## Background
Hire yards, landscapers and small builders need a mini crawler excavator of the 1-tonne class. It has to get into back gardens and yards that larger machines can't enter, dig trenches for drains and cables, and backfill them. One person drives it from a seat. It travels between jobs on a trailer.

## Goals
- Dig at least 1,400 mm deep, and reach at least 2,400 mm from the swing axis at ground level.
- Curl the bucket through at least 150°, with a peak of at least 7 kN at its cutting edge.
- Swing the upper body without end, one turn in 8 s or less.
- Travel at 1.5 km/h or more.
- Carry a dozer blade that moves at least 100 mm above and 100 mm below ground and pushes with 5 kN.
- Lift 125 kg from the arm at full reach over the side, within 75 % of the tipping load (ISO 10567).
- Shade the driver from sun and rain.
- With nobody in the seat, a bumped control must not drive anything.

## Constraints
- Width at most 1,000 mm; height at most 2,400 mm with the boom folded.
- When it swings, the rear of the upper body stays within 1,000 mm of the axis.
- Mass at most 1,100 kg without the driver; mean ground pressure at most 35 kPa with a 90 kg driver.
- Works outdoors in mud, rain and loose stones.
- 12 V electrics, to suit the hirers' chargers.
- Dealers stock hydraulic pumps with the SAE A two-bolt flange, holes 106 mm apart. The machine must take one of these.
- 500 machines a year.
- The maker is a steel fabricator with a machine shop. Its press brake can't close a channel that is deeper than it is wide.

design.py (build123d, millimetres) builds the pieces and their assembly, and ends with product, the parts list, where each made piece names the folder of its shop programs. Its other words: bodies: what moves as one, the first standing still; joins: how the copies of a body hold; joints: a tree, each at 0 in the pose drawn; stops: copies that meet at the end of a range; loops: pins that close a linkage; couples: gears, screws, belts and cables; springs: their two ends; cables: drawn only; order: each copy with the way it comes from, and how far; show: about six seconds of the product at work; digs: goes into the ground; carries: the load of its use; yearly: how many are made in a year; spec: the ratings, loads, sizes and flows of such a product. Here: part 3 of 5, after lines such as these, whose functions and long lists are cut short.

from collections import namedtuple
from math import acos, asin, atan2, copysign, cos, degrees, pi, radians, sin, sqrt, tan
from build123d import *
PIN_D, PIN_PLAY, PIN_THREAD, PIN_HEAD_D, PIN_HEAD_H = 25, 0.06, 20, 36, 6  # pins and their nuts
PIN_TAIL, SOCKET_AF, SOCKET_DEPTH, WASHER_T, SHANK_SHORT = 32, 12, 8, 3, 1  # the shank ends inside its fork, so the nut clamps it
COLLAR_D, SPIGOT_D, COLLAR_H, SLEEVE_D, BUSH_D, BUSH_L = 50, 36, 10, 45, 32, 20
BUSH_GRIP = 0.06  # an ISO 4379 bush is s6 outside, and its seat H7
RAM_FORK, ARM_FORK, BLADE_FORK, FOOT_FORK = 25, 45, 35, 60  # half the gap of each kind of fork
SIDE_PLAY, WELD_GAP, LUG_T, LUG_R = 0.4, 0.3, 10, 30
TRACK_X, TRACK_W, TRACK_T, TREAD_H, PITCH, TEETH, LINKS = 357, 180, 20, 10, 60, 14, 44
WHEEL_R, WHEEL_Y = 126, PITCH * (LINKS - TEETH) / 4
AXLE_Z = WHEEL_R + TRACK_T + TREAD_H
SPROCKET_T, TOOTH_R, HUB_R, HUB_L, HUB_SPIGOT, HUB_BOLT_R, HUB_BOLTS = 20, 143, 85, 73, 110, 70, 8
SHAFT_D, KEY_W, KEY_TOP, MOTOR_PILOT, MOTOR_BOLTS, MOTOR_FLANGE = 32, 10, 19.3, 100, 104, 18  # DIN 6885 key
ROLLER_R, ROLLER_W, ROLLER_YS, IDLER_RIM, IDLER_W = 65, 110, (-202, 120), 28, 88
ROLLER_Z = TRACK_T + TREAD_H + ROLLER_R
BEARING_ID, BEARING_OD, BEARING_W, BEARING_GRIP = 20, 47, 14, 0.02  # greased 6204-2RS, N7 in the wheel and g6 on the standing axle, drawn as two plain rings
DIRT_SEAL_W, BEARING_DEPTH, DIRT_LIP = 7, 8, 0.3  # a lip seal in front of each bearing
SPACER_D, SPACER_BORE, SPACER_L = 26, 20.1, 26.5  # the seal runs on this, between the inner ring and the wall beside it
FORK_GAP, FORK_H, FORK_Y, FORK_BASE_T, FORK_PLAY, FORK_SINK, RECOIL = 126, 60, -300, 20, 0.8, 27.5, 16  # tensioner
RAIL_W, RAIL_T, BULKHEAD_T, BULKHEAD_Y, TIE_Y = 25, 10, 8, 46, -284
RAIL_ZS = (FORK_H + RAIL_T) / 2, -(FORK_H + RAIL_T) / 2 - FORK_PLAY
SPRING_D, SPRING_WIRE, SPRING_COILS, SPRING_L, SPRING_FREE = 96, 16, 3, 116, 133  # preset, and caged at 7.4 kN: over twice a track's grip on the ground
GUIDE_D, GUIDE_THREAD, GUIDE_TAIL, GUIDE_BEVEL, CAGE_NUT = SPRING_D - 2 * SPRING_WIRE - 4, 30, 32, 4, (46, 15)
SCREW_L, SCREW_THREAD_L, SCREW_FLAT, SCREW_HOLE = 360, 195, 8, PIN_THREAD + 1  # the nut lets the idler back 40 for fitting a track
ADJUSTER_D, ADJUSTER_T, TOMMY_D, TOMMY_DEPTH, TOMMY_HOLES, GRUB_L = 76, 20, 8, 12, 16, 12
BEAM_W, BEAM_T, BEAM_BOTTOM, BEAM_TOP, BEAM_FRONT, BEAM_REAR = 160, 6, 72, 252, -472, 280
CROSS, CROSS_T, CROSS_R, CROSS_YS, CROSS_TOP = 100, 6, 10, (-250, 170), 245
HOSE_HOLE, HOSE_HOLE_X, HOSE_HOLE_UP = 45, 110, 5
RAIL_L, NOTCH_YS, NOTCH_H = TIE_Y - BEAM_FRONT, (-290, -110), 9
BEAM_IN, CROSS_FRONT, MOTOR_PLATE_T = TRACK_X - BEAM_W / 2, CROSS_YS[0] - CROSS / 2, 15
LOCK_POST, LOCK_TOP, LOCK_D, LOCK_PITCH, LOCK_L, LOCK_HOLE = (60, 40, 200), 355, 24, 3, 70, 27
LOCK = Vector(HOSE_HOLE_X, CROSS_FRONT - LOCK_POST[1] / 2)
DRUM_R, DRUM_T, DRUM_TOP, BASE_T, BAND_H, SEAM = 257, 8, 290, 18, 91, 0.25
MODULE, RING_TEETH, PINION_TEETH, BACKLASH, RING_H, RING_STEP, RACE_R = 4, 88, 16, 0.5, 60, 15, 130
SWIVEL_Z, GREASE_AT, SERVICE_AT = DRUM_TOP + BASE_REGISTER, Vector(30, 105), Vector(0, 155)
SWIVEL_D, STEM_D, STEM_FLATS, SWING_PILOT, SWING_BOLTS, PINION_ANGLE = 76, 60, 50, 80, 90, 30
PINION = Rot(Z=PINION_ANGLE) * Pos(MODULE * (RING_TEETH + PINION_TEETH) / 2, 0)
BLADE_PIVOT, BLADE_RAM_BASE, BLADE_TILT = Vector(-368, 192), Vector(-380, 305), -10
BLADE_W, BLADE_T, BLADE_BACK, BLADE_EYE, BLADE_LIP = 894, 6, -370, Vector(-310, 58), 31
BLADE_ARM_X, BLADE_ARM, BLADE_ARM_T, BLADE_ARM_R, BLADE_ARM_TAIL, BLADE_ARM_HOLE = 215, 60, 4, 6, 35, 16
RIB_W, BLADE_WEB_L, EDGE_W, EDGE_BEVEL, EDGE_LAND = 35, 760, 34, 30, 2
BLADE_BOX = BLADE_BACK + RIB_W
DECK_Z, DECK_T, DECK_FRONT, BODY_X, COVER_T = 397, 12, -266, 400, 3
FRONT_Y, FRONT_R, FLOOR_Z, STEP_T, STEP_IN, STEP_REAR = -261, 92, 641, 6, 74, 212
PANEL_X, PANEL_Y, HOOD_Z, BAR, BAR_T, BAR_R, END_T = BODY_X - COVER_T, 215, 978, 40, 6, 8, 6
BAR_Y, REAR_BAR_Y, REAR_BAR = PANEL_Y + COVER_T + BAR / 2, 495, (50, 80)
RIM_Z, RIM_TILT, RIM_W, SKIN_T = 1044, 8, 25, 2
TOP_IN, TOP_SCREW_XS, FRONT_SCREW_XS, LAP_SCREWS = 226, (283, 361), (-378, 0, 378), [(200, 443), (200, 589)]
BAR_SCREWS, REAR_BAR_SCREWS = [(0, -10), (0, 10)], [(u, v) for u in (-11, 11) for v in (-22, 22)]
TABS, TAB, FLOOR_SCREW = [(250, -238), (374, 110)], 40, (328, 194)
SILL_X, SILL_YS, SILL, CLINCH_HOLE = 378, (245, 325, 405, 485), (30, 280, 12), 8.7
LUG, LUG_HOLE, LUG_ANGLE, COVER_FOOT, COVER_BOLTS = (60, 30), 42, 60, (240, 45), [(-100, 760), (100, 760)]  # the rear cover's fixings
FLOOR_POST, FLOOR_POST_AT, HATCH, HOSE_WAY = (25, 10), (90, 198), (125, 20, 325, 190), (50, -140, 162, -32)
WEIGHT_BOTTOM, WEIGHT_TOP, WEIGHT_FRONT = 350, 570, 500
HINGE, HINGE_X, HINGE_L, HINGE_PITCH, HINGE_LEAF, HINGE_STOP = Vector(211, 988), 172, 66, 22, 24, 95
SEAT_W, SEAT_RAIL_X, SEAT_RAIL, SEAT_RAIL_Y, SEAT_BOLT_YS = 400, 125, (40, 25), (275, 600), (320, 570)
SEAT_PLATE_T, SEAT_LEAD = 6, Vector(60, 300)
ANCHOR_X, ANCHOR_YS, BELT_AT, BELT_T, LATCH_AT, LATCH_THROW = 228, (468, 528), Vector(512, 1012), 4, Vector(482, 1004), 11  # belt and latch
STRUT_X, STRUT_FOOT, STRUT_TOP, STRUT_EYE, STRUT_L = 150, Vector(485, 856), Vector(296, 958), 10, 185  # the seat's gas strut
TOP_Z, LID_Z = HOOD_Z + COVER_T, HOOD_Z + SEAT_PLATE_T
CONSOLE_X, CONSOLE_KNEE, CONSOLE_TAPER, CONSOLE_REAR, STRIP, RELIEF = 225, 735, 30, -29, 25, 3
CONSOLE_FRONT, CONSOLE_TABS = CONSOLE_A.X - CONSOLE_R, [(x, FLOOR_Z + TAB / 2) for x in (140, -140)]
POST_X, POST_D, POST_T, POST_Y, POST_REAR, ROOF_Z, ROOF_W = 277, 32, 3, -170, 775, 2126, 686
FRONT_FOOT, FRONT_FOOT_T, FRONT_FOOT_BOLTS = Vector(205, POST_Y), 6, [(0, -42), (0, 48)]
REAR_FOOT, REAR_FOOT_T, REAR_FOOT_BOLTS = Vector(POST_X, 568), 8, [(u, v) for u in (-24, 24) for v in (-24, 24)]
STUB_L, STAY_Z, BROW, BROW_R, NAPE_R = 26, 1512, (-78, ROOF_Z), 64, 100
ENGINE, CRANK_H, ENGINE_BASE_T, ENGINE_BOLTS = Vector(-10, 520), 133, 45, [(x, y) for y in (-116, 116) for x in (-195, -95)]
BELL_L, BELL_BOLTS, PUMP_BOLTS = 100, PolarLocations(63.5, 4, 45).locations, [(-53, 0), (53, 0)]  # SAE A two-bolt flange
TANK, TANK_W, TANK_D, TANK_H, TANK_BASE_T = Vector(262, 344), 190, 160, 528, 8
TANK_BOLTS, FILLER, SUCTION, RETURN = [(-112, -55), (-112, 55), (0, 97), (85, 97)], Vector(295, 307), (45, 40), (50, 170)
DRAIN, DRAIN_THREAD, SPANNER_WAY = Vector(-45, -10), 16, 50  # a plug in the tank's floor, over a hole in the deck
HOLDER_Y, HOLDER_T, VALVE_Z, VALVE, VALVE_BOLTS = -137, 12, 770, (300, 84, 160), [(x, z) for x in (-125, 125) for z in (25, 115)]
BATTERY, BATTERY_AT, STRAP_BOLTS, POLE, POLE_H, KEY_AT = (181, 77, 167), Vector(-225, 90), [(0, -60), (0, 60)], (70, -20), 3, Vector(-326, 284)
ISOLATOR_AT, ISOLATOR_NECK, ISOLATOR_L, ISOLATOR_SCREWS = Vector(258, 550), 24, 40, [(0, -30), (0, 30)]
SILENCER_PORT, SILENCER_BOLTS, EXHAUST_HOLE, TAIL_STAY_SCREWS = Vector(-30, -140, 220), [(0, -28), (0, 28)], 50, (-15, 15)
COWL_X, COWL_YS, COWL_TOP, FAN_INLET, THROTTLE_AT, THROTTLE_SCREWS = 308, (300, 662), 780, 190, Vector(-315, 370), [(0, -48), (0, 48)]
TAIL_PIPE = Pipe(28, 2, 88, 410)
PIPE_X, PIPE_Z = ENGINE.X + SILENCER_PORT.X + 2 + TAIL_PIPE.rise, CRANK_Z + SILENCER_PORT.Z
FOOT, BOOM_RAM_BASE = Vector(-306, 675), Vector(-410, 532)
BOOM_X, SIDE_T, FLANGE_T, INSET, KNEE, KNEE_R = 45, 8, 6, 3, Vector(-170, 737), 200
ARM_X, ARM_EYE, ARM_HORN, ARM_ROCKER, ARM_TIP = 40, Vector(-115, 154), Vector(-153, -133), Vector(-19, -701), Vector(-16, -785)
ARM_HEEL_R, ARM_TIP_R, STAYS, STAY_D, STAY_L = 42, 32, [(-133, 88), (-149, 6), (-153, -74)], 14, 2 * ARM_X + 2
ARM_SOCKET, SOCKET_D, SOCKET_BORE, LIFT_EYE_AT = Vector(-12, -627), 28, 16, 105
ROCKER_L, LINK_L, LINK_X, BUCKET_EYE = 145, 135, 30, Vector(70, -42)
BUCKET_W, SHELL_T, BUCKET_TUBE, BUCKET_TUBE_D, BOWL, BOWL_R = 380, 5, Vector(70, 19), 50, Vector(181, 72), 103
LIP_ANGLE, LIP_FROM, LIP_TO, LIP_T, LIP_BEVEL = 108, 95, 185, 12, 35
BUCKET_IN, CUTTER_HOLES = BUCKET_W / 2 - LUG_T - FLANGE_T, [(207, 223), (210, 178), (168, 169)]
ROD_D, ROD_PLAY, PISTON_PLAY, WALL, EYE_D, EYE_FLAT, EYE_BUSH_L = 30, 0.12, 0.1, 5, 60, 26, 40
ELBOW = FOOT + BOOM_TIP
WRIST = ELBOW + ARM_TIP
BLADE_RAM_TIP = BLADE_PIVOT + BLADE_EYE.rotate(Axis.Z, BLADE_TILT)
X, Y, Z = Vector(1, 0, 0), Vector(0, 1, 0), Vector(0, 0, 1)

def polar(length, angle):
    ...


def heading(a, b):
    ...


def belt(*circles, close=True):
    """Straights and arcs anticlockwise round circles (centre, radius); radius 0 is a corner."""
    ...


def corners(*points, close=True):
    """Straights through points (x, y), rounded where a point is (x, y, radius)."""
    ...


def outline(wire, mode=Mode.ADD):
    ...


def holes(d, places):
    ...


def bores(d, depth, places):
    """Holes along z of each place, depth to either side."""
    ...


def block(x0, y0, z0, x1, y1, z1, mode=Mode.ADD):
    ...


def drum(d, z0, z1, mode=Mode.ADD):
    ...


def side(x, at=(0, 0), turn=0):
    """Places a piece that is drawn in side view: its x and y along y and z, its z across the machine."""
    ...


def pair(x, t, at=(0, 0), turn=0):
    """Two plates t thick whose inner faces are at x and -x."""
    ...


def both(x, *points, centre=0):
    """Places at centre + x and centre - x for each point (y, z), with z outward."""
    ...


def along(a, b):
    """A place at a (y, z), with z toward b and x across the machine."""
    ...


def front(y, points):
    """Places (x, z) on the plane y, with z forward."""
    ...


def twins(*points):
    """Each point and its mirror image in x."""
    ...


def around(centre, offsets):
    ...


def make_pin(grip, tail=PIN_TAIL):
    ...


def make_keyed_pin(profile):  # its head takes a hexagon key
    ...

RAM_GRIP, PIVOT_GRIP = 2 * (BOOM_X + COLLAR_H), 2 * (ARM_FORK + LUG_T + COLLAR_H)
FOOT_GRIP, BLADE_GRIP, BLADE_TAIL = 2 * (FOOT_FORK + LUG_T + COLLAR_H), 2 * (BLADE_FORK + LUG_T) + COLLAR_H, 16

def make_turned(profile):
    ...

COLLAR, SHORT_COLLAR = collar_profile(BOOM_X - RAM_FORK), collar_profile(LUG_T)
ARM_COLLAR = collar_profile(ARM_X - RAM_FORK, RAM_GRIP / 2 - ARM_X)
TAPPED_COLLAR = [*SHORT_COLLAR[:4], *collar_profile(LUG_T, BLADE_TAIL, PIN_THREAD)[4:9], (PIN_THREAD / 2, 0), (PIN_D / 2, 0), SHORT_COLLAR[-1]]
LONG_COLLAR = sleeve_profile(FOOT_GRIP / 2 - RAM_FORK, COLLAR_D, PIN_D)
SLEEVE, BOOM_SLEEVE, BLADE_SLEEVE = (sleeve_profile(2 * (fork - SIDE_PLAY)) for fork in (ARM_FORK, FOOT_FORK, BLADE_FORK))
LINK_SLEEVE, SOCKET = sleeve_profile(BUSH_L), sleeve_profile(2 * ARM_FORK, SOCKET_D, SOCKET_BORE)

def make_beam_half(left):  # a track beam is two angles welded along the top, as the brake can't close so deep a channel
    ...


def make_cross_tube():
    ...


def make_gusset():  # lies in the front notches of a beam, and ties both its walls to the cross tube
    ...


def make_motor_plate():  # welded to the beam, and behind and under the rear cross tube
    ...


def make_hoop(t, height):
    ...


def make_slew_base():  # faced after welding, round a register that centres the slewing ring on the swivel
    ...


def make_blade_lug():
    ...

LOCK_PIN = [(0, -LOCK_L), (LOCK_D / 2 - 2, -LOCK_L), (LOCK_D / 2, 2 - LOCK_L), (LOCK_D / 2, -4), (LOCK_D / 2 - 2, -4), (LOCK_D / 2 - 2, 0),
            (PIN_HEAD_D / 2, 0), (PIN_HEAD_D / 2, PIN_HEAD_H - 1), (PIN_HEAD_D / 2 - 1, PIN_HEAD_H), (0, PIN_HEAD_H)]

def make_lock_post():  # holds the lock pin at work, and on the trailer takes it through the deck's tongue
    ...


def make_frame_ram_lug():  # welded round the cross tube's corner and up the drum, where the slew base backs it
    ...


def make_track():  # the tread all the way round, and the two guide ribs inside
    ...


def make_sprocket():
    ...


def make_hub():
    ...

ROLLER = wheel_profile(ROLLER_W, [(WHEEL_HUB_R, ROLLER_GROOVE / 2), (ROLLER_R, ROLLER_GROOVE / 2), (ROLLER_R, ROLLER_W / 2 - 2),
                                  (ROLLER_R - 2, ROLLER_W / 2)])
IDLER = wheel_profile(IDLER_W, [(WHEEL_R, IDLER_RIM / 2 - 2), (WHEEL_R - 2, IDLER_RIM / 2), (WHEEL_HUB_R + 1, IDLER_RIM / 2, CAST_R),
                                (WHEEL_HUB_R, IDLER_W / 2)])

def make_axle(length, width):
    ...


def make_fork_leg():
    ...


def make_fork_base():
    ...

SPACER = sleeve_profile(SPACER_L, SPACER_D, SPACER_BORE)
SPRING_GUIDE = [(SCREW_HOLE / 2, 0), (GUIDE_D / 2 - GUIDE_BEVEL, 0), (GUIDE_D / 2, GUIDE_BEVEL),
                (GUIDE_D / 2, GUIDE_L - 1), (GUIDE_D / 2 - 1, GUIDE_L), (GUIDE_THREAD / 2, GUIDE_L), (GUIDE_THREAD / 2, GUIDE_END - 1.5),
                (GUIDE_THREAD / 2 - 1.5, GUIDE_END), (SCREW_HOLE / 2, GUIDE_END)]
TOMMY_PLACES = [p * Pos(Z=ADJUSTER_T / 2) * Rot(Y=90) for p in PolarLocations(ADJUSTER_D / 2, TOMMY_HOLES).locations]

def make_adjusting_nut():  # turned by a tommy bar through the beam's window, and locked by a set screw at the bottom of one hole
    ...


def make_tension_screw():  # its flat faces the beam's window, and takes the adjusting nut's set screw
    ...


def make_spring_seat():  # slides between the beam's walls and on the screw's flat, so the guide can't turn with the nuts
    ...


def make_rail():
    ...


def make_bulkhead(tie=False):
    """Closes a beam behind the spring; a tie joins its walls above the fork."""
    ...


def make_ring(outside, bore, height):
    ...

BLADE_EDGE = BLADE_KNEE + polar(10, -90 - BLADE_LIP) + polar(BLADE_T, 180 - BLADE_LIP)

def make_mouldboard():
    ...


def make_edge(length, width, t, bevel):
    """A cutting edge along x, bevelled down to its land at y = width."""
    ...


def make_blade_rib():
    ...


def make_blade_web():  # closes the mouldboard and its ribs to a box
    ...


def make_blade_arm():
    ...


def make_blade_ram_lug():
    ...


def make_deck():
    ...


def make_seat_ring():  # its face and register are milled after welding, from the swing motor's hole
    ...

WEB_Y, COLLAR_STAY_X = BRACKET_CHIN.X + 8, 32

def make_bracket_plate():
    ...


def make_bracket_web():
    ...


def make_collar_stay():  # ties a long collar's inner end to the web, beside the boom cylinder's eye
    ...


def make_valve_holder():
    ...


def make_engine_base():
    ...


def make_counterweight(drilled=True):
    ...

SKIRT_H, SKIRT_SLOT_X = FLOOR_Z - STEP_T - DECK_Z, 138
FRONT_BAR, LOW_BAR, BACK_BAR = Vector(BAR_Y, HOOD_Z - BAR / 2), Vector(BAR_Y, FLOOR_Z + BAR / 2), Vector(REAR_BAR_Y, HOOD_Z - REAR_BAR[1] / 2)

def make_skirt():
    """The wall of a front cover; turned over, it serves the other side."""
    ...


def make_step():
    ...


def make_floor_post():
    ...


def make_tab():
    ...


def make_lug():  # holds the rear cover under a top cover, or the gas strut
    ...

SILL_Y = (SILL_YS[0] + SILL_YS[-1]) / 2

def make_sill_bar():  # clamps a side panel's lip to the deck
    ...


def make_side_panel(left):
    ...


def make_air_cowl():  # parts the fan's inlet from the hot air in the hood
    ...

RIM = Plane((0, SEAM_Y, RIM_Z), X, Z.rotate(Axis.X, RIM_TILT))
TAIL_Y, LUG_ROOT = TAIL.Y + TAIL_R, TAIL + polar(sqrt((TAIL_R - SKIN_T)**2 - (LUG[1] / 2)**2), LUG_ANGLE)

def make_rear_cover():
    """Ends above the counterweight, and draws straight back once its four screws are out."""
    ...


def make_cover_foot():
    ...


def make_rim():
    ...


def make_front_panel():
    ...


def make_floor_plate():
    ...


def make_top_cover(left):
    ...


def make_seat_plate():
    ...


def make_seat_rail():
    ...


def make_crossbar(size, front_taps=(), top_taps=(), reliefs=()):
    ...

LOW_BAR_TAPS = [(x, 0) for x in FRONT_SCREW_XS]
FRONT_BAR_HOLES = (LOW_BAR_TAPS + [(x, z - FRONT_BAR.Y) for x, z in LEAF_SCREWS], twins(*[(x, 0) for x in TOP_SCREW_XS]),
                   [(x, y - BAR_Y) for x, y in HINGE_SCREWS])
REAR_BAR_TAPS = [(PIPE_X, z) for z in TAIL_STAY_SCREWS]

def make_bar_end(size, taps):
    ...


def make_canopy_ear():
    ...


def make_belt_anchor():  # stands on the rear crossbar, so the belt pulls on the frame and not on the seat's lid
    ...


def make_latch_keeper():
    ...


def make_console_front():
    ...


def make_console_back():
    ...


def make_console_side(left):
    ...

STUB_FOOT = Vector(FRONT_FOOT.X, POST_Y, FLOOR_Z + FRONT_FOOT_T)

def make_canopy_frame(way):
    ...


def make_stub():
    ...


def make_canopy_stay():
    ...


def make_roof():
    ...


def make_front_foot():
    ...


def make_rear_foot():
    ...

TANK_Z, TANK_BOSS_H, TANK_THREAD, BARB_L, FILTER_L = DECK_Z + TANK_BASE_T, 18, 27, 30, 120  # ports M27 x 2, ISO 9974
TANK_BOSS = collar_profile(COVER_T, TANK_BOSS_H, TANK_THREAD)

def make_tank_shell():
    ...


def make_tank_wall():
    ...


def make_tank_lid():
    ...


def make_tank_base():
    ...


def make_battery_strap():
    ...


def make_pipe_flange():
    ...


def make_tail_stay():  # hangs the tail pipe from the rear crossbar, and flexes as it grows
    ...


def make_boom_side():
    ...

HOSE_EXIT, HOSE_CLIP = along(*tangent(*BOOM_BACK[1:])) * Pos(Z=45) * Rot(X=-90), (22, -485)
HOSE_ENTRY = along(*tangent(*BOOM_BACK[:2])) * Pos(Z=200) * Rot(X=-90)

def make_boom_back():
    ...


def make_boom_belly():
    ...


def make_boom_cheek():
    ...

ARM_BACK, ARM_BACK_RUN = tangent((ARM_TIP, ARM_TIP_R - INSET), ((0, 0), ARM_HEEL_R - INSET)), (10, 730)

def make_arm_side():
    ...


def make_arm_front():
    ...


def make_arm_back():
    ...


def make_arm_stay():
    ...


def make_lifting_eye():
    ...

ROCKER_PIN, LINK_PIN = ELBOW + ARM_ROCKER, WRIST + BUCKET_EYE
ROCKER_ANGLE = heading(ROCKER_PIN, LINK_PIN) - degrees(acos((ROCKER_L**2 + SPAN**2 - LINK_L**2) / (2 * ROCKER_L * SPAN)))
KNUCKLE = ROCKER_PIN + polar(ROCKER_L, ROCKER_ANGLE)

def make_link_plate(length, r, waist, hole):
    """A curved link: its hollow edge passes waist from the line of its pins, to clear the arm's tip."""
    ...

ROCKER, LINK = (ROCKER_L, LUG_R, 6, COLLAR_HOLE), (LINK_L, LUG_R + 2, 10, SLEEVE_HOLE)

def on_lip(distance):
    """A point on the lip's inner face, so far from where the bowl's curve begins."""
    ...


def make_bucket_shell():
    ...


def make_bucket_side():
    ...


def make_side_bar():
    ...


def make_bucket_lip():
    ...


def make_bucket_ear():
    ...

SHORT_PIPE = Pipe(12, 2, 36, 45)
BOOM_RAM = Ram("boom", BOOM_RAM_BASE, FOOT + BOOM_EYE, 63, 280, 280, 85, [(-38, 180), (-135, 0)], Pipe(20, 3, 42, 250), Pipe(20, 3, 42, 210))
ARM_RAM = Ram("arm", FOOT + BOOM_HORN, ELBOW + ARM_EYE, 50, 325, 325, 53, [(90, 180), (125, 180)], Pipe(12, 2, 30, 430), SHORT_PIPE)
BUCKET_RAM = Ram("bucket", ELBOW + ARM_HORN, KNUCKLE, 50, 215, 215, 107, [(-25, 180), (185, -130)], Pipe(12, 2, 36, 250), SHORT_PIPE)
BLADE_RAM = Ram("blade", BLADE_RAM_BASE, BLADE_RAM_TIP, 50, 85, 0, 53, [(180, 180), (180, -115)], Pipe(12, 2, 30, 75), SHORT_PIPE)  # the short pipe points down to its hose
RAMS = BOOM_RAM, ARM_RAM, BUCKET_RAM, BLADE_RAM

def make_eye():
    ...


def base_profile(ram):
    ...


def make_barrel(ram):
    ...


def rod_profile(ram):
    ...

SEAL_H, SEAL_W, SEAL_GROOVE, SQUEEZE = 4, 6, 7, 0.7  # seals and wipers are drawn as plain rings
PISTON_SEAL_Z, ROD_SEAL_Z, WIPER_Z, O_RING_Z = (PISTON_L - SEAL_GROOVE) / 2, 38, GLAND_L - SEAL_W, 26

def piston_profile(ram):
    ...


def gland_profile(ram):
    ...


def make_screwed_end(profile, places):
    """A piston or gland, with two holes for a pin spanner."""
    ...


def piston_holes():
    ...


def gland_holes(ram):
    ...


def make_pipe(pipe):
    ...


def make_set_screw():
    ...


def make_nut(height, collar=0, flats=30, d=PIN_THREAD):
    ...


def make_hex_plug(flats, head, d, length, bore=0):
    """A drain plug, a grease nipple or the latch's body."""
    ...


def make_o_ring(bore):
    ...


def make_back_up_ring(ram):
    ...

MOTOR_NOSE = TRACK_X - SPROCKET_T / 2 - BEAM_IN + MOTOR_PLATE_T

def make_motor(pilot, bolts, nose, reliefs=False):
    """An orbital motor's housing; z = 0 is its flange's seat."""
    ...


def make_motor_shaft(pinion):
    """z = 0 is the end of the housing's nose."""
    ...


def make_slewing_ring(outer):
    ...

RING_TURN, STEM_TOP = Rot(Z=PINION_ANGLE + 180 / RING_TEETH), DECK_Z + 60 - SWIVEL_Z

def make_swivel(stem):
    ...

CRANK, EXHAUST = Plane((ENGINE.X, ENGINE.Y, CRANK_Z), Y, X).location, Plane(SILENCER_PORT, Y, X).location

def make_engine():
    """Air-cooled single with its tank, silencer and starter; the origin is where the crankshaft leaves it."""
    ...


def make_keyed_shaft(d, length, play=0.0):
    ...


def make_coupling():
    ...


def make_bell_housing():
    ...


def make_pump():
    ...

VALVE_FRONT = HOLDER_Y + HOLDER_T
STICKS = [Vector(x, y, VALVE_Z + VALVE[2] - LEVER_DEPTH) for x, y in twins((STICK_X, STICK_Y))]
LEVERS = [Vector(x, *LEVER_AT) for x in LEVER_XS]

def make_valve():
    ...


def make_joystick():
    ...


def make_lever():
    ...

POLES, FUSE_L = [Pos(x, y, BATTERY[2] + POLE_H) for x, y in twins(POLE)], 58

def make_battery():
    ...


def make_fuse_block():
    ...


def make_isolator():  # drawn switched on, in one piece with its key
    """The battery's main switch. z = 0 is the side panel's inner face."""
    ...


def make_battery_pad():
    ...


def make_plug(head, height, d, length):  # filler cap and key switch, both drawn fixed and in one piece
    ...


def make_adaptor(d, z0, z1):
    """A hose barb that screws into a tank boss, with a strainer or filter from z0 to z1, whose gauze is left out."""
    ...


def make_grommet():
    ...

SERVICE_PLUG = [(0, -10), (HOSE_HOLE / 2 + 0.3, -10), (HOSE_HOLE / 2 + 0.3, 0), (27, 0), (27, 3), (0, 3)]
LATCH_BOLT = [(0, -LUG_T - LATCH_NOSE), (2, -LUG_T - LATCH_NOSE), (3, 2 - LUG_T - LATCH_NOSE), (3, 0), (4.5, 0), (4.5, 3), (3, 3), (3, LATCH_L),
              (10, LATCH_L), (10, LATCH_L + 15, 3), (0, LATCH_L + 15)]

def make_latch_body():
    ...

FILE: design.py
def make_belt_end():  # the webbing between the two ends is left out
    with BuildPart() as part:
        with BuildSketch():
            outline(belt(((0, 0), 14), ((50, 0), 14)))
            holes(13, [(0, 0)])
        extrude(amount=BELT_T / 2, both=True)
        with BuildSketch(), Locations((75, 0)):
            RectangleRounded(60, 46, 8)
        extrude(amount=9, both=True)
    return part.part


STRUT_SHUT = (STRUT_TOP - STRUT_FOOT).length
STRUT_STROKE = (HINGE + (STRUT_TOP - HINGE).rotate(Axis.Z, HINGE_STOP) - STRUT_FOOT).length - STRUT_SHUT


def make_strut(rod):
    """A gas strut along z from its lower eye. Its piston ends the seat's travel."""
    with BuildPart() as part:
        if rod:
            drum(8, 45, STRUT_SHUT)
            drum(14, 45, 55)
        else:
            drum(8, 0, 32)
            drum(18, 32, STRUT_L)
            drum(14.1, 40, 55 + STRUT_STROKE, Mode.SUBTRACT)
            drum(8.1, 40, STRUT_L, Mode.SUBTRACT)
        with Locations(Pos(Z=STRUT_SHUT * rod) * Rot(Y=90)):
            Cylinder(9, STRUT_EYE - 0.4)
            Cylinder(5.05, STRUT_EYE, mode=Mode.SUBTRACT)
    return part.part

SHOULDER_SCREW = [(0, -SIDE_T), (4, -SIDE_T), (4, 0), (5, 0), (5, STRUT_EYE), (8, STRUT_EYE), (8, STRUT_EYE + 7), (0, STRUT_EYE + 7)]
THROTTLE_PIVOT, THROTTLE_SWING = -25, 25


def make_throttle(lever):
    """A hand throttle that stays where it is set, by the friction discs on its pivot. z = 0 is the cover's underside."""
    with BuildPart() as part:
        if lever:
            block(-3, -6, THROTTLE_PIVOT, 3, 6, 75)
            with Locations((0, 0, 80)):
                Sphere(12)
        else:
            block(-13, -56, -10, 13, 56, 0)
            block(-13, -34, -50, 13, 34, 0)
            block(-3, -28, -42, 3, 28, 0, Mode.SUBTRACT)
            bores(6, 10, THROTTLE_SCREWS)
        with Locations(side(0, (0, THROTTLE_PIVOT))):
            Cylinder(4 if lever else 4.05, 26, mode=Mode.ADD if lever else Mode.SUBTRACT)
            if lever:
                Cylinder(14, 6)
    return part.part


def make_hinge_leaf(moving):
    """A butt hinge, drawn in side view about its pin."""
    with BuildPart() as part:
        with BuildSketch():
            Circle(4)
            outline(corners((0, -4), (34, -4), (34, -1), (0, -1)) if moving else corners((1, 0), (1, -34), (4, -34), (4, 0)))
        extrude(amount=HINGE_L / 2, both=True)
        if moving:
            for way in (1, -1):
                with Locations((0, 0, way * HINGE_L / 2)):
                    Cylinder(10, 2 * HINGE_L / 3 + 0.2, mode=Mode.SUBTRACT)
            drum(4, -HINGE_L / 2, HINGE_L / 2)
        else:
            Cylinder(5, HINGE_L / 3, mode=Mode.SUBTRACT)
            drum(4.1, -HINGE_L, HINGE_L, Mode.SUBTRACT)
        at, way = ((HINGE_LEAF, 0), Y) if moving else ((0, -HINGE_LEAF), X)
        bores(6.6, 5, [Plane((*at, k * HINGE_PITCH), z_dir=way).location for k in (-1, 0, 1)])
    return part.part

SEAT_Z = LID_Z + SEAT_RAIL[1]


def make_seat():
    with BuildPart() as part:
        with BuildSketch():
            outline(corners((256, SEAT_Z, 22), (632, SEAT_Z, 40), (742, 1410, 18), (700, 1418, 18), (606, 1108, 38), (256, 1108, 36)))
        extrude(amount=SEAT_W / 2, both=True)
        bores(8, 16, [Plane((y, SEAT_Z, x), z_dir=Y).location for y in SEAT_BOLT_YS for x in (SEAT_RAIL_X, -SEAT_RAIL_X)])
    return part.part


# ---------------------------------------------------------------- places
def copies(piece, *places):
    return [place * piece for group in places for place in (group if isinstance(group, list) else [group])]


def level(z, points):
    return [Pos(x, y, z) for x, y in points]


def tracks(x, *points):
    """Places x to either side of each track's middle, left track first."""
    return [place for centre in (TRACK_X, -TRACK_X) for place in both(x, *points, centre=centre)]


def in_rams(rams, z=lambda ram: 0):
    return [ram.place * Pos(Z=z(ram)) for ram in rams]


IDLER_AT, SPROCKET_AT, ROLLERS_AT = (-WHEEL_Y, AXLE_Z), (WHEEL_Y, AXLE_Z), [(y, ROLLER_Z) for y in ROLLER_YS]
TRACK_XS, SMALL_RAMS, TO_REAR = (TRACK_X, -TRACK_X), RAMS[1:], Rot(X=-90)
MOTORS, SPROCKETS = both(BEAM_IN - MOTOR_PLATE_T, SPROCKET_AT), both(TRACK_X - SPROCKET_T / 2, SPROCKET_AT)

SWING_MOTOR, SWING_NOSE = Pos(Z=DECK_Z) * PINION * Rot(X=180), DECK_Z - DRUM_TOP - RING_H - 9
BLADE = side(0, BLADE_PIVOT, BLADE_TILT)
WHEEL_FACES = tracks(ROLLER_W / 2, *ROLLERS_AT) + tracks(IDLER_W / 2, IDLER_AT)
BEARINGS = [p * Pos(Z=-BEARING_DEPTH - BEARING_W) for p in WHEEL_FACES]
PUMP = CRANK * Pos(Z=BELL_L) * Rot(X=180)
ENGINE_PLACE, TANK_PLACE = Pos(CRANK.position), Pos(TANK.X, TANK.Y, TANK_Z)
TANK_PORTS = [TANK_PLACE * p for p in (Pos(SUCTION[0], TANK_D / 2, SUCTION[1]) * TO_REAR, *front(-TANK_D / 2, [RETURN]),
                                       Pos(*tuple(FILLER - TANK)[:2], TANK_H + COVER_T))]
TANK_MOUTHS = [port * Pos(Z=TANK_BOSS_H) for port in TANK_PORTS]
BATTERY_PLACE = Pos(BATTERY_AT.X, BATTERY_AT.Y, DECK_Z)
MINUS, PLUS = (BATTERY_PLACE * pole for pole in POLES)
ISOLATOR = both(PANEL_X, ISOLATOR_AT)[1]
BOOM_INLET, BOOM_PORT = (Pos(0, FOOT.X, FOOT.Y) * place for place in (HOSE_ENTRY, HOSE_EXIT))
GROMMETS = [Pos(x, y, CROSS_TOP - CROSS / 2 + HOSE_HOLE_UP) * Rot(X=turn) * Pos(Z=(CROSS - CROSS_T) / 2)
            for x, y in ((-HOSE_HOLE_X, CROSS_YS[0]), *twins((HOSE_HOLE_X, CROSS_YS[1]))) for turn in (90, -90)]
SPRING_Y, TAIL_STAY_Y = BULKHEAD_Y - SPRING_L, REAR_BAR_Y - REAR_BAR[0] / 2
ADJUSTERS = [Plane((x, SPRING_Y - BULKHEAD_T, AXLE_Z), X * x, -Y).location for x in TRACK_XS]
STRUT = Pos(X=STRUT_X - STRUT_EYE / 2) * along(STRUT_FOOT, STRUT_TOP)
LATCH, THROTTLE = both(ANCHOR_X + LUG_T, LATCH_AT)[1], Pos(THROTTLE_AT.X, THROTTLE_AT.Y, HOOD_Z)
RAM_PINS = [BLADE_RAM_BASE, BLADE_RAM_TIP, BOOM_RAM.tip, ARM_RAM.base, ARM_RAM.tip, BUCKET_RAM.base]
PIVOT_PINS, FOOT_PINS = [ELBOW, ROCKER_PIN, KNUCKLE, WRIST, LINK_PIN], [FOOT, BOOM_RAM_BASE]
SLEEVES_AT = [ELBOW, ROCKER_PIN, WRIST, LINK_PIN]
PIN_ENDS = (both(RAM_GRIP / 2, *RAM_PINS) + both(PIVOT_GRIP / 2, *PIVOT_PINS) + both(FOOT_GRIP / 2, *FOOT_PINS))[1::2]
EYES = [place for ram in RAMS for place in (ram.place * Rot(Y=-90), ram.place * Pos(Z=ram.length) * Rot(Y=90))]
ARM_BACK_PLACE = side(0, ELBOW) * side(0).inverse() * along(*ARM_BACK)

if __name__ == "__main__":
    assembly = Compound(children=[
        # Lower frame
        *copies(make_cross_tube(), [Pos(0, y, CROSS_TOP - CROSS / 2) for y in CROSS_YS]),  # Cross tube
        *copies(make_beam_half(True), [Pos(X=x) for x in TRACK_XS]),  # Left beam half
        *copies(make_beam_half(False), [Pos(X=x) for x in TRACK_XS]),  # Right beam half
        *copies(make_gusset(), [Plane((way * BEAM_IN, NOTCH_YS[0], BEAM_BOTTOM), X * way, -Y * way).location for way in (1, -1)]),  # Gusset
        *copies(make_motor_plate(), pair(BEAM_IN - MOTOR_PLATE_T, MOTOR_PLATE_T, SPROCKET_AT)),  # Motor plate
        *copies(make_rail(), [Pos(x + u * (BEAM_W / 2 - BEAM_T - RAIL_W / 2), BEAM_FRONT + RAIL_L / 2, AXLE_Z + z)
                              for x in TRACK_XS for u in (1, -1) for z in RAIL_ZS],
                [BATTERY_PLACE * p for p in level(RAIL_T / 2, twins(((BATTERY[0] + RAIL_W) / 2 + 0.25, 0)))]),  # Rail
        *copies(make_bulkhead(), front(BULKHEAD_Y + BULKHEAD_T, twins((TRACK_X, AXLE_Z)))),  # Bulkhead
        *copies(make_bulkhead(tie=True), front(TIE_Y + BULKHEAD_T, twins((TRACK_X, AXLE_Z)))),  # Beam tie
        Pos(Z=CROSS_TOP) * Rot(Z=90) * make_hoop(DRUM_T, DRUM_TOP - CROSS_TOP),  # Slew drum
        Pos(Z=DRUM_TOP) * make_slew_base(),  # Slew base
        *copies(make_blade_lug(), [Pos(X=x) * p for x in (BLADE_ARM_X, -BLADE_ARM_X) for p in pair(BLADE_FORK, LUG_T, BLADE_PIVOT)]),  # Blade lug
        *copies(make_frame_ram_lug(), pair(BOOM_X - LUG_T, LUG_T, BLADE_RAM_BASE)),  # Frame ram lug
        *copies(make_turned(TAPPED_COLLAR), both(BLADE_ARM_X + BLADE_FORK + LUG_T, BLADE_PIVOT)),  # Tapped collar
        Pos(LOCK.X, LOCK.Y, LOCK_TOP) * make_lock_post(),  # Lock post
        Pos(LOCK.X, LOCK.Y, LOCK_TOP) * make_keyed_pin(LOCK_PIN),  # Lock pin
        # Running gear
        *copies(make_track(), [Pos(x, 0, AXLE_Z) for x in TRACK_XS]),  # Track
        *copies(make_motor(MOTOR_PILOT, MOTOR_BOLTS, MOTOR_NOSE - 4), MOTORS),  # Travel motor
        *copies(make_motor_shaft(False), [p * Pos(Z=-4) for p in SPROCKETS]),  # Travel motor shaft
        *copies(make_sprocket(), SPROCKETS),  # Sprocket
        *copies(make_hub(), SPROCKETS),  # Hub
        *copies(make_ring(37, 21, WASHER_T), [p * Pos(Z=HUB_L) for p in SPROCKETS]),  # Hub washer
        *copies(make_turned(ROLLER), [side(x, at) for x in TRACK_XS for at in ROLLERS_AT]),  # Roller
        *copies(make_axle(BEAM_W - 2 * BEAM_T, ROLLER_W), [side(x, at) for x in TRACK_XS for at in ROLLERS_AT]),  # Roller axle
        *copies(make_turned(IDLER), [side(x, IDLER_AT) for x in TRACK_XS]),  # Idler
        *copies(make_axle(FORK_GAP, IDLER_W), [side(x, IDLER_AT) for x in TRACK_XS]),  # Idler axle
        *copies(make_ring(28.6, BEARING_ID, BEARING_W), BEARINGS),  # Bearing inner ring
        *copies(make_ring(BEARING_OD, 28.8, BEARING_W), BEARINGS),  # Bearing outer ring
        *copies(make_turned(SPACER), [p * Pos(Z=SPACER_L / 2 - BEARING_DEPTH) for p in WHEEL_FACES]),  # Spacer
        *copies(make_ring(BEARING_OD + BUSH_GRIP, SPACER_D - 2 * DIRT_LIP, DIRT_SEAL_W), [p * Pos(Z=-DIRT_SEAL_W) for p in WHEEL_FACES]),  # Dirt seal
        *copies(make_fork_leg(), tracks(FORK_GAP / 2, IDLER_AT)),  # Fork leg
        *copies(make_fork_base(), front(FORK_Y, twins((TRACK_X, AXLE_Z)))),  # Fork base
        *copies(make_tension_screw(), [Plane((x, FORK_Y - FORK_BASE_T + 4, AXLE_Z), X * x, Y).location for x in TRACK_XS]),  # Tension screw
        *copies(make_ring(SPRING_D, SPRING_D - 2 * SPRING_WIRE, SPRING_L), front(BULKHEAD_Y, twins((TRACK_X, AXLE_Z)))),  # Recoil spring
        *copies(make_spring_seat(), [p * Pos(Z=-BULKHEAD_T) for p in ADJUSTERS]),  # Spring seat
        *copies(make_turned(SPRING_GUIDE), [Pos(x, SPRING_Y, AXLE_Z) * TO_REAR for x in TRACK_XS]),  # Spring guide
        *copies(make_nut(CAGE_NUT[1], 0, CAGE_NUT[0], GUIDE_THREAD), [Pos(x, BULKHEAD_Y + BULKHEAD_T, AXLE_Z) * TO_REAR for x in TRACK_XS]),  # Cage nut
        *copies(make_adjusting_nut(), ADJUSTERS),  # Adjusting nut
        *copies(make_set_screw(), [p * TOMMY_PLACES[0] * Pos(Z=GRUB_L + SCREW_FLAT - ADJUSTER_D / 2) for p in ADJUSTERS]),  # Grub
        # Blade
        BLADE * make_mouldboard(),  # Mouldboard
        BLADE * Plane(BLADE_EDGE, Z, polar(1, 180 - BLADE_LIP)).location * Rot(Z=180) * make_edge(BLADE_W, EDGE_W, BLADE_T, EDGE_BEVEL),  # Blade edge
        *copies(make_blade_rib(), [BLADE * Plane((BLADE_BACK, z, 0), Z, Y).location for z in (BLADE_ARM / 2, -BLADE_ARM / 2 - BLADE_T)]),  # Blade rib
        BLADE * Pos(X=BLADE_BOX - BLADE_T / 2) * make_blade_web(),  # Blade web
        *copies(make_blade_arm(), [Pos(X=x) * BLADE for x in (BLADE_ARM_X, -BLADE_ARM_X)]),  # Blade arm
        *copies(make_turned(BLADE_SLEEVE), both(BLADE_ARM_X, BLADE_PIVOT)),  # Blade sleeve
        *copies(make_blade_ram_lug(), pair(BOOM_X - LUG_T, LUG_T, BLADE_PIVOT, BLADE_TILT)),  # Blade ram lug
        # Slewing gear and upper frame
        Pos(Z=DRUM_TOP) * RING_TURN * make_slewing_ring(True),  # Slewing outer ring
        Pos(Z=DRUM_TOP) * make_slewing_ring(False),  # Slewing inner ring
        Pos(Z=SWIVEL_Z) * make_swivel(False),  # Swivel body
        Pos(Z=SWIVEL_Z) * make_swivel(True),  # Swivel stem
        SWING_MOTOR * Rot(Z=45) * make_motor(SWING_PILOT, SWING_BOLTS, SWING_NOSE, reliefs=True),  # Swing motor
        SWING_MOTOR * Pos(Z=SWING_NOSE) * make_motor_shaft(True),  # Swing pinion
        Pos(Z=DECK_Z) * make_deck(),  # Deck
        Pos(Z=DRUM_TOP + RING_H + RING_STEP) * make_seat_ring(),  # Seat ring
        Pos(GREASE_AT.X, GREASE_AT.Y, DECK_Z) * make_hex_plug(7, 12, 6, 6, 2),  # Grease nipple
        Pos(SERVICE_AT.X, SERVICE_AT.Y, DECK_Z) * make_turned(SERVICE_PLUG),  # Service plug
        Pos(Z=DECK_Z - DECK_T - BAND_H) * Rot(Z=90) * make_hoop(SKIN_T, BAND_H),  # Dust band
        *copies(make_bracket_plate(), pair(FOOT_FORK, LUG_T)),  # Bracket plate
        side(0) * make_bracket_web(),  # Bracket web
        *copies(make_turned(LONG_COLLAR), both((FOOT_GRIP / 2 + RAM_FORK) / 2, BOOM_RAM_BASE)),  # Long collar

        *copies(make_collar_stay(), pair(COLLAR_STAY_X, LUG_T, BOOM_RAM_BASE)),  # Collar stay
        *copies(make_valve_holder(), front(VALVE_FRONT, [(0, VALVE_Z)])),  # Valve holder
        *copies(make_engine_base(), [Pos(ENGINE.X, ENGINE.Y + y, DECK_Z) for _, y in ENGINE_BOLTS[::2]]),  # Engine base
        make_counterweight(),  # Counterweight
        # Power unit, tank, valve and battery
        ENGINE_PLACE * make_engine(),  # Engine
        ENGINE_PLACE * Pos(SILENCER_PORT + 2 * X) * TO_REAR * make_pipe(TAIL_PIPE),  # Tail pipe
        ENGINE_PLACE * EXHAUST * make_pipe_flange(),  # Pipe flange
        *copies(make_tail_stay(), front(TAIL_STAY_Y, [(PIPE_X, PIPE_Z)])),  # Tail stay
        CRANK * make_keyed_shaft(25, 45),  # Crankshaft
        CRANK * make_coupling(),  # Coupling
        CRANK * make_bell_housing(),  # Bell housing
        PUMP * make_pump(),  # Pump
        PUMP * make_keyed_shaft(19, 45),  # Pump shaft
        TANK_PLACE * make_tank_shell(),  # Tank shell

        *copies(make_tank_wall(), [TANK_PLACE * p for p in front(COVER_T - TANK_D / 2, [(0, 0)])]),  # Tank wall
        TANK_PLACE * Pos(Z=TANK_H) * make_tank_lid(),  # Tank lid
        TANK_PLACE * Pos(Z=-TANK_BASE_T) * make_tank_base(),  # Tank base
        *copies(make_turned(TANK_BOSS), TANK_PORTS),  # Tank boss
        TANK_MOUTHS[0] * make_adaptor(24, -120, 0),  # Suction strainer
        TANK_MOUTHS[1] * make_adaptor(70, 8, FILTER_L),  # Return filter
        TANK_PLACE * Pos(DRAIN.X, DRAIN.Y, -TANK_BASE_T) * Rot(X=180) * make_hex_plug(22, 8, DRAIN_THREAD, TANK_BASE_T),  # Drain plug
        TANK_MOUTHS[2] * make_plug(40, 48, TANK_THREAD, 16),  # Filler cap
        make_valve(),  # Valve
        *copies(make_joystick(), [Pos(p) for p in STICKS]),  # Joystick
        *copies(make_lever(), [Pos(p) for p in LEVERS]),  # Lever
        BATTERY_PLACE * make_battery(),  # Battery
        BATTERY_PLACE * make_battery_strap(),  # Battery strap
        BATTERY_PLACE * Pos(Z=BATTERY[2]) * make_battery_pad(),  # Battery pad
        PLUS * make_fuse_block(),  # Fuse block
        ISOLATOR * make_isolator(),  # Isolator
        *copies(make_grommet(), GROMMETS, BOOM_PORT * Pos(Z=-FLANGE_T / 2), Pos(SEAT_LEAD.X, SEAT_LEAD.Y, HOOD_Z + SEAT_PLATE_T / 2),
                BOOM_INLET * Pos(Z=-FLANGE_T / 2)),  # Grommet
        Pos(KEY_AT.X, KEY_AT.Y, TOP_Z) * make_plug(27, 4, PIN_THREAD, 40),  # Key switch
        Pos(KEY_AT.X, KEY_AT.Y, HOOD_Z - 10) * make_nut(10),  # Key switch nut
        THROTTLE * make_throttle(False),  # Throttle housing
        THROTTLE * make_throttle(True),  # Throttle lever
        # Covers, seat and canopy
        *copies(make_skirt(), [Pos(Z=DECK_Z + SKIRT_H / 2) * Rot(Y=turn) for turn in (0, 180)]),  # Skirt
        *copies(make_step(), [Pos(Z=FLOOR_Z - STEP_T / 2) * Rot(Y=turn) for turn in (0, 180)]),  # Step
        *copies(make_tab(), level(DECK_Z, twins(*TABS)), level(FLOOR_Z - STEP_T - SIDE_T, twins(*around(FRONT_FOOT, FRONT_FOOT_BOLTS))),
                front(CONSOLE_FRONT + SKIN_T + SIDE_T, CONSOLE_TABS), side(STRUT_X, STRUT_TOP)),  # Tab
        *copies(make_floor_post(), level(DECK_Z, twins(FLOOR_POST_AT))),  # Floor post
        side(BODY_X) * make_side_panel(True),  # Left side panel
        side(-BODY_X) * make_side_panel(False),  # Right side panel
        *copies(make_sill_bar(), level(DECK_Z + COVER_T, twins((SILL_X, SILL_Y)))),  # Sill bar
        side(-COWL_X) * make_air_cowl(),  # Air cowl
        make_rear_cover(),  # Rear cover
        RIM.location * make_rim(),  # Rim
        Pos(Z=WEIGHT_TOP) * make_cover_foot(),  # Cover foot
        *copies(make_lug(), [p * Rot(Z=turn) for p, turn in zip(level(HOOD_Z - SIDE_T, twins(LUG_ROOT)), (180 + LUG_ANGLE, -LUG_ANGLE))],
                side(STRUT_X, STRUT_FOOT + Y * LUG_HOLE, -90)),  # Lug
        *copies(make_front_panel(), front(PANEL_Y + COVER_T, [(0, 0)])),  # Front panel
        Pos(Z=FLOOR_Z) * make_floor_plate(),  # Floor plate
        Pos(0, FRONT_BAR.X, FRONT_BAR.Y) * make_crossbar((BAR, BAR), *FRONT_BAR_HOLES),  # Top crossbar
        Pos(0, LOW_BAR.X, LOW_BAR.Y) * make_crossbar((BAR, BAR), LOW_BAR_TAPS),  # Low crossbar
        Pos(0, BACK_BAR.X, BACK_BAR.Y) * make_crossbar(REAR_BAR, REAR_BAR_TAPS),  # Rear crossbar
        *copies(make_bar_end((BAR, BAR), BAR_SCREWS), both(PANEL_X - END_T, FRONT_BAR), [p * Rot(Z=90) for p in both(PANEL_X - END_T, LOW_BAR)]),  # Bar end
        *copies(make_bar_end(REAR_BAR, REAR_BAR_SCREWS), both(PANEL_X - END_T, BACK_BAR)),  # Rear bar end
        *copies(make_canopy_ear(), level(HOOD_Z, twins(REAR_FOOT))),  # Canopy ear
        *copies(make_belt_anchor(), pair(ANCHOR_X, LUG_T)),  # Belt anchor
        *copies(make_belt_end(), [side(x, BELT_AT, 120) for x, _ in twins((ANCHOR_X + LUG_T + BELT_T / 2, 0))]),  # Belt end
        Pos(Z=HOOD_Z + COVER_T / 2) * make_top_cover(True),  # Left top cover
        Pos(Z=HOOD_Z + COVER_T / 2) * Rot(Y=180) * make_top_cover(False),  # Right top cover
        Pos(Z=HOOD_Z) * make_seat_plate(),  # Seat plate
        *copies(make_hinge_leaf(False), [side(x, HINGE) for x in (HINGE_X, -HINGE_X)]),  # Hinge fixed leaf
        *copies(make_hinge_leaf(True), [side(x, HINGE) for x in (HINGE_X, -HINGE_X)]),  # Hinge moving leaf
        *copies(make_seat_rail(), level(LID_Z + SEAT_RAIL[1] / 2, twins((SEAT_RAIL_X, 0)))),  # Seat rail
        side(0) * make_seat(),  # Seat
        side(4 - TOP_IN, LATCH_AT) * make_latch_keeper(),  # Latch keeper
        LATCH * make_latch_body(),  # Latch body
        LATCH * make_turned(LATCH_BOLT),  # Latch pin
        STRUT * make_strut(False),  # Strut tube
        STRUT * make_strut(True),  # Strut rod
        side(0) * make_console_front(),  # Console front
        side(0) * make_console_back(),  # Console back
        side(CONSOLE_X) * make_console_side(True),  # Left console side
        side(-CONSOLE_X) * make_console_side(False),  # Right console side
        make_canopy_frame(1),  # Left canopy frame
        make_canopy_frame(-1),  # Right canopy frame
        *copies(make_stub(), [Pos(x, POST_Y, STUB_FOOT.Z) * Rot(0, 0, turn) * Rot(Y=45) for x, turn in ((STUB_FOOT.X, 0), (-STUB_FOOT.X, 180))]),  # Stub
        Pos(0, POST_REAR, STAY_Z) * make_canopy_stay(),  # Canopy stay
        side(0) * make_roof(),  # Roof
        *copies(make_front_foot(), level(FLOOR_Z, twins(FRONT_FOOT))),  # Front foot
        *copies(make_rear_foot(), level(TOP_Z, twins(REAR_FOOT))),  # Rear foot
        # Boom, arm, linkage and bucket
        *copies(make_boom_side(), pair(BOOM_X - SIDE_T, SIDE_T, FOOT)),  # Boom side
        side(0, FOOT) * make_boom_back(),  # Boom back
        side(0, FOOT) * make_boom_belly(),  # Boom belly
        *copies(make_boom_cheek(), pair(BOOM_X, LUG_T, FOOT)),  # Boom cheek
        side(0, FOOT) * make_turned(BOOM_SLEEVE),  # Boom sleeve
        *copies(make_arm_side(), pair(ARM_X - SIDE_T, SIDE_T, ELBOW)),  # Arm side
        side(0, ELBOW) * make_arm_front(),  # Arm front
        ARM_BACK_PLACE * make_arm_back(),  # Arm back
        ARM_BACK_PLACE * Pos(Z=LIFT_EYE_AT) * side(0) * make_lifting_eye(),  # Lifting eye
        *copies(make_arm_stay(), [side(0, ELBOW + Vector(at)) for at in STAYS]),  # Arm stay
        side(0, ELBOW + ARM_SOCKET) * make_turned(SOCKET),  # Arm socket
        *copies(make_turned(ARM_COLLAR), both(ARM_X, *RAM_PINS[4:])),  # Arm collar
        *copies(make_turned(SLEEVE), [side(0, at) for at in SLEEVES_AT]),  # Sleeve
        *copies(make_link_plate(*ROCKER), pair(ARM_FORK, LUG_T, ROCKER_PIN, ROCKER_ANGLE)),  # Rocker
        *copies(make_link_plate(*LINK), pair(LINK_X, LUG_T, KNUCKLE, heading(KNUCKLE, LINK_PIN))),  # Link plate
        *copies(make_turned(LINK_SLEEVE), both((RAM_FORK + ARM_FORK - SIDE_PLAY) / 2, KNUCKLE)),  # Link sleeve
        side(0, WRIST) * make_bucket_shell(),  # Bucket shell
        side(-BUCKET_IN, WRIST + BUCKET_TUBE) * make_ring(BUCKET_TUBE_D, BUCKET_TUBE_D - 2 * SHELL_T, 2 * BUCKET_IN),  # Bucket tube
        *copies(make_bucket_side(), pair(BUCKET_IN, FLANGE_T, WRIST)),  # Bucket side
        *copies(make_side_bar(), pair(BUCKET_IN + FLANGE_T, LUG_T, WRIST)),  # Side bar
        side(0, WRIST) * Plane(on_lip(LIP_FROM), Z, polar(1, LIP_ANGLE - 90)).location * Rot(Z=180) * make_bucket_lip(),  # Bucket lip
        *copies(make_bucket_ear(), pair(ARM_FORK, LUG_T, WRIST)),  # Bucket ear
        # Pivots
        *copies(make_turned(COLLAR), both(BOOM_X, *RAM_PINS[:4])),  # Collar
        *copies(make_turned(SHORT_COLLAR), [p * Rot(X=180) for p in both(BLADE_ARM_X - BLADE_FORK - LUG_T, BLADE_PIVOT)],
                both(FOOT_FORK + LUG_T, FOOT), both(ARM_FORK + LUG_T, *PIVOT_PINS)),  # Short collar

        *copies(make_ring(BUSH_D + BUSH_GRIP, PIN_D, BUSH_L), [p for x in (BLADE_ARM_X, -BLADE_ARM_X) for p in both(BLADE_FORK - SIDE_PLAY - BUSH_L, BLADE_PIVOT, centre=x)],
                both(FOOT_FORK - SIDE_PLAY - BUSH_L, FOOT), both(ARM_FORK - SIDE_PLAY - BUSH_L, *SLEEVES_AT), both(RAM_FORK - SIDE_PLAY / 2, KNUCKLE)),  # Bush
        *copies(make_pin(RAM_GRIP), [side(RAM_GRIP / 2, at) for at in RAM_PINS]),  # Ram pin
        *copies(make_pin(PIVOT_GRIP), [side(PIVOT_GRIP / 2, at) for at in PIVOT_PINS]),  # Pivot pin
        *copies(make_pin(FOOT_GRIP), [side(FOOT_GRIP / 2, at) for at in FOOT_PINS]),  # Foot pin
        *copies(make_pin(BLADE_GRIP, BLADE_TAIL), [p * Rot(X=180) for p in both(BLADE_ARM_X + BLADE_FORK + LUG_T - BLADE_GRIP, BLADE_PIVOT)]),  # Blade pin
        *copies(make_ring(37, 21, WASHER_T), PIN_ENDS),  # Pin washer
        *copies(make_nut(18, 6), [p * Pos(Z=WASHER_T) for p in PIN_ENDS], [p * Pos(Z=HUB_L + WASHER_T) for p in SPROCKETS]),  # Lock nut
        # Cylinders
        BOOM_RAM.place * make_barrel(BOOM_RAM),  # Boom barrel
        ARM_RAM.place * make_barrel(ARM_RAM),  # Arm barrel
        BUCKET_RAM.place * make_barrel(BUCKET_RAM),  # Bucket barrel

        BLADE_RAM.place * make_barrel(BLADE_RAM),  # Blade barrel
        BOOM_RAM.place * Pos(Z=BOOM_RAM.piston_at) * make_turned(rod_profile(BOOM_RAM)),  # Boom rod
        ARM_RAM.place * Pos(Z=ARM_RAM.piston_at) * make_turned(rod_profile(ARM_RAM)),  # Arm rod
        BUCKET_RAM.place * Pos(Z=BUCKET_RAM.piston_at) * make_turned(rod_profile(BUCKET_RAM)),  # Bucket rod
        BLADE_RAM.place * Pos(Z=BLADE_RAM.piston_at) * make_turned(rod_profile(BLADE_RAM)),  # Blade rod
        BOOM_RAM.place * make_turned(base_profile(BOOM_RAM)),  # Boom cylinder base
        BUCKET_RAM.place * make_turned(base_profile(BUCKET_RAM)),  # Bucket cylinder base
        *copies(make_turned(base_profile(ARM_RAM)), in_rams([ARM_RAM, BLADE_RAM])),  # Cylinder base
        BOOM_RAM.place * Pos(Z=BOOM_RAM.piston_at) * make_screwed_end(piston_profile(BOOM_RAM), piston_holes()),  # Boom piston
        *copies(make_screwed_end(piston_profile(ARM_RAM), piston_holes()), in_rams(SMALL_RAMS, lambda ram: ram.piston_at)),  # Piston
        BOOM_RAM.place * Pos(Z=BOOM_RAM.gland_at) * make_screwed_end(gland_profile(BOOM_RAM), gland_holes(BOOM_RAM)),  # Boom gland
        *copies(make_screwed_end(gland_profile(ARM_RAM), gland_holes(ARM_RAM)), in_rams(SMALL_RAMS, lambda ram: ram.gland_at)),  # Gland
        *copies(make_ring(BOOM_RAM.bore + 2 * SQUEEZE, BOOM_RAM.bore - 2 * SEAL_H, SEAL_W), in_rams(RAMS[:1], lambda ram: ram.piston_at + PISTON_SEAL_Z + 0.5)),  # Boom piston seal
        *copies(make_ring(ARM_RAM.bore + 2 * SQUEEZE, ARM_RAM.bore - 2 * SEAL_H, SEAL_W), in_rams(SMALL_RAMS, lambda ram: ram.piston_at + PISTON_SEAL_Z + 0.5)),  # Piston seal
        *copies(make_ring(ROD_D + 2 * SEAL_H, ROD_D - 2 * SQUEEZE, SEAL_W), in_rams(RAMS, lambda ram: ram.gland_at + ROD_SEAL_Z + 0.5)),  # Rod seal
        *copies(make_ring(ROD_D + 2 * SEAL_H + BUSH_GRIP, ROD_D - 2 * SQUEEZE, SEAL_W), in_rams(RAMS, lambda ram: ram.gland_at + WIPER_Z)),  # Wiper
        *copies(make_o_ring(BOOM_RAM.seat - 5), in_rams(RAMS[:1], lambda ram: ram.gland_at + O_RING_Z)),  # Boom O-ring
        *copies(make_o_ring(ARM_RAM.seat - 5), in_rams(SMALL_RAMS, lambda ram: ram.gland_at + O_RING_Z)),  # O-ring
        *copies(make_back_up_ring(BOOM_RAM), in_rams(RAMS[:1], lambda ram: ram.gland_at + O_RING_Z + 2)),  # Boom back-up ring
        *copies(make_back_up_ring(ARM_RAM), in_rams(SMALL_RAMS, lambda ram: ram.gland_at + O_RING_Z + 2)),  # Back-up ring
        *copies(make_eye(), EYES),  # Eye
        *copies(make_ring(BUSH_D + BUSH_GRIP, PIN_D, EYE_BUSH_L), [p * Pos(Z=-EYE_BUSH_L / 2) for p in EYES]),  # Eye bush
        BOOM_RAM.place * BOOM_RAM.port_places[0] * make_pipe(BOOM_RAM.long),  # Boom long pipe
        ARM_RAM.place * ARM_RAM.port_places[0] * make_pipe(ARM_RAM.long),  # Arm long pipe
        BUCKET_RAM.place * BUCKET_RAM.port_places[0] * make_pipe(BUCKET_RAM.long),  # Bucket long pipe
        BLADE_RAM.place * BLADE_RAM.port_places[0] * make_pipe(BLADE_RAM.long),  # Blade long pipe
        BOOM_RAM.place * BOOM_RAM.port_places[1] * make_pipe(BOOM_RAM.short),  # Boom short pipe
        *copies(make_pipe(SHORT_PIPE), [ram.place * ram.port_places[1] for ram in SMALL_RAMS]),  # Short pipe
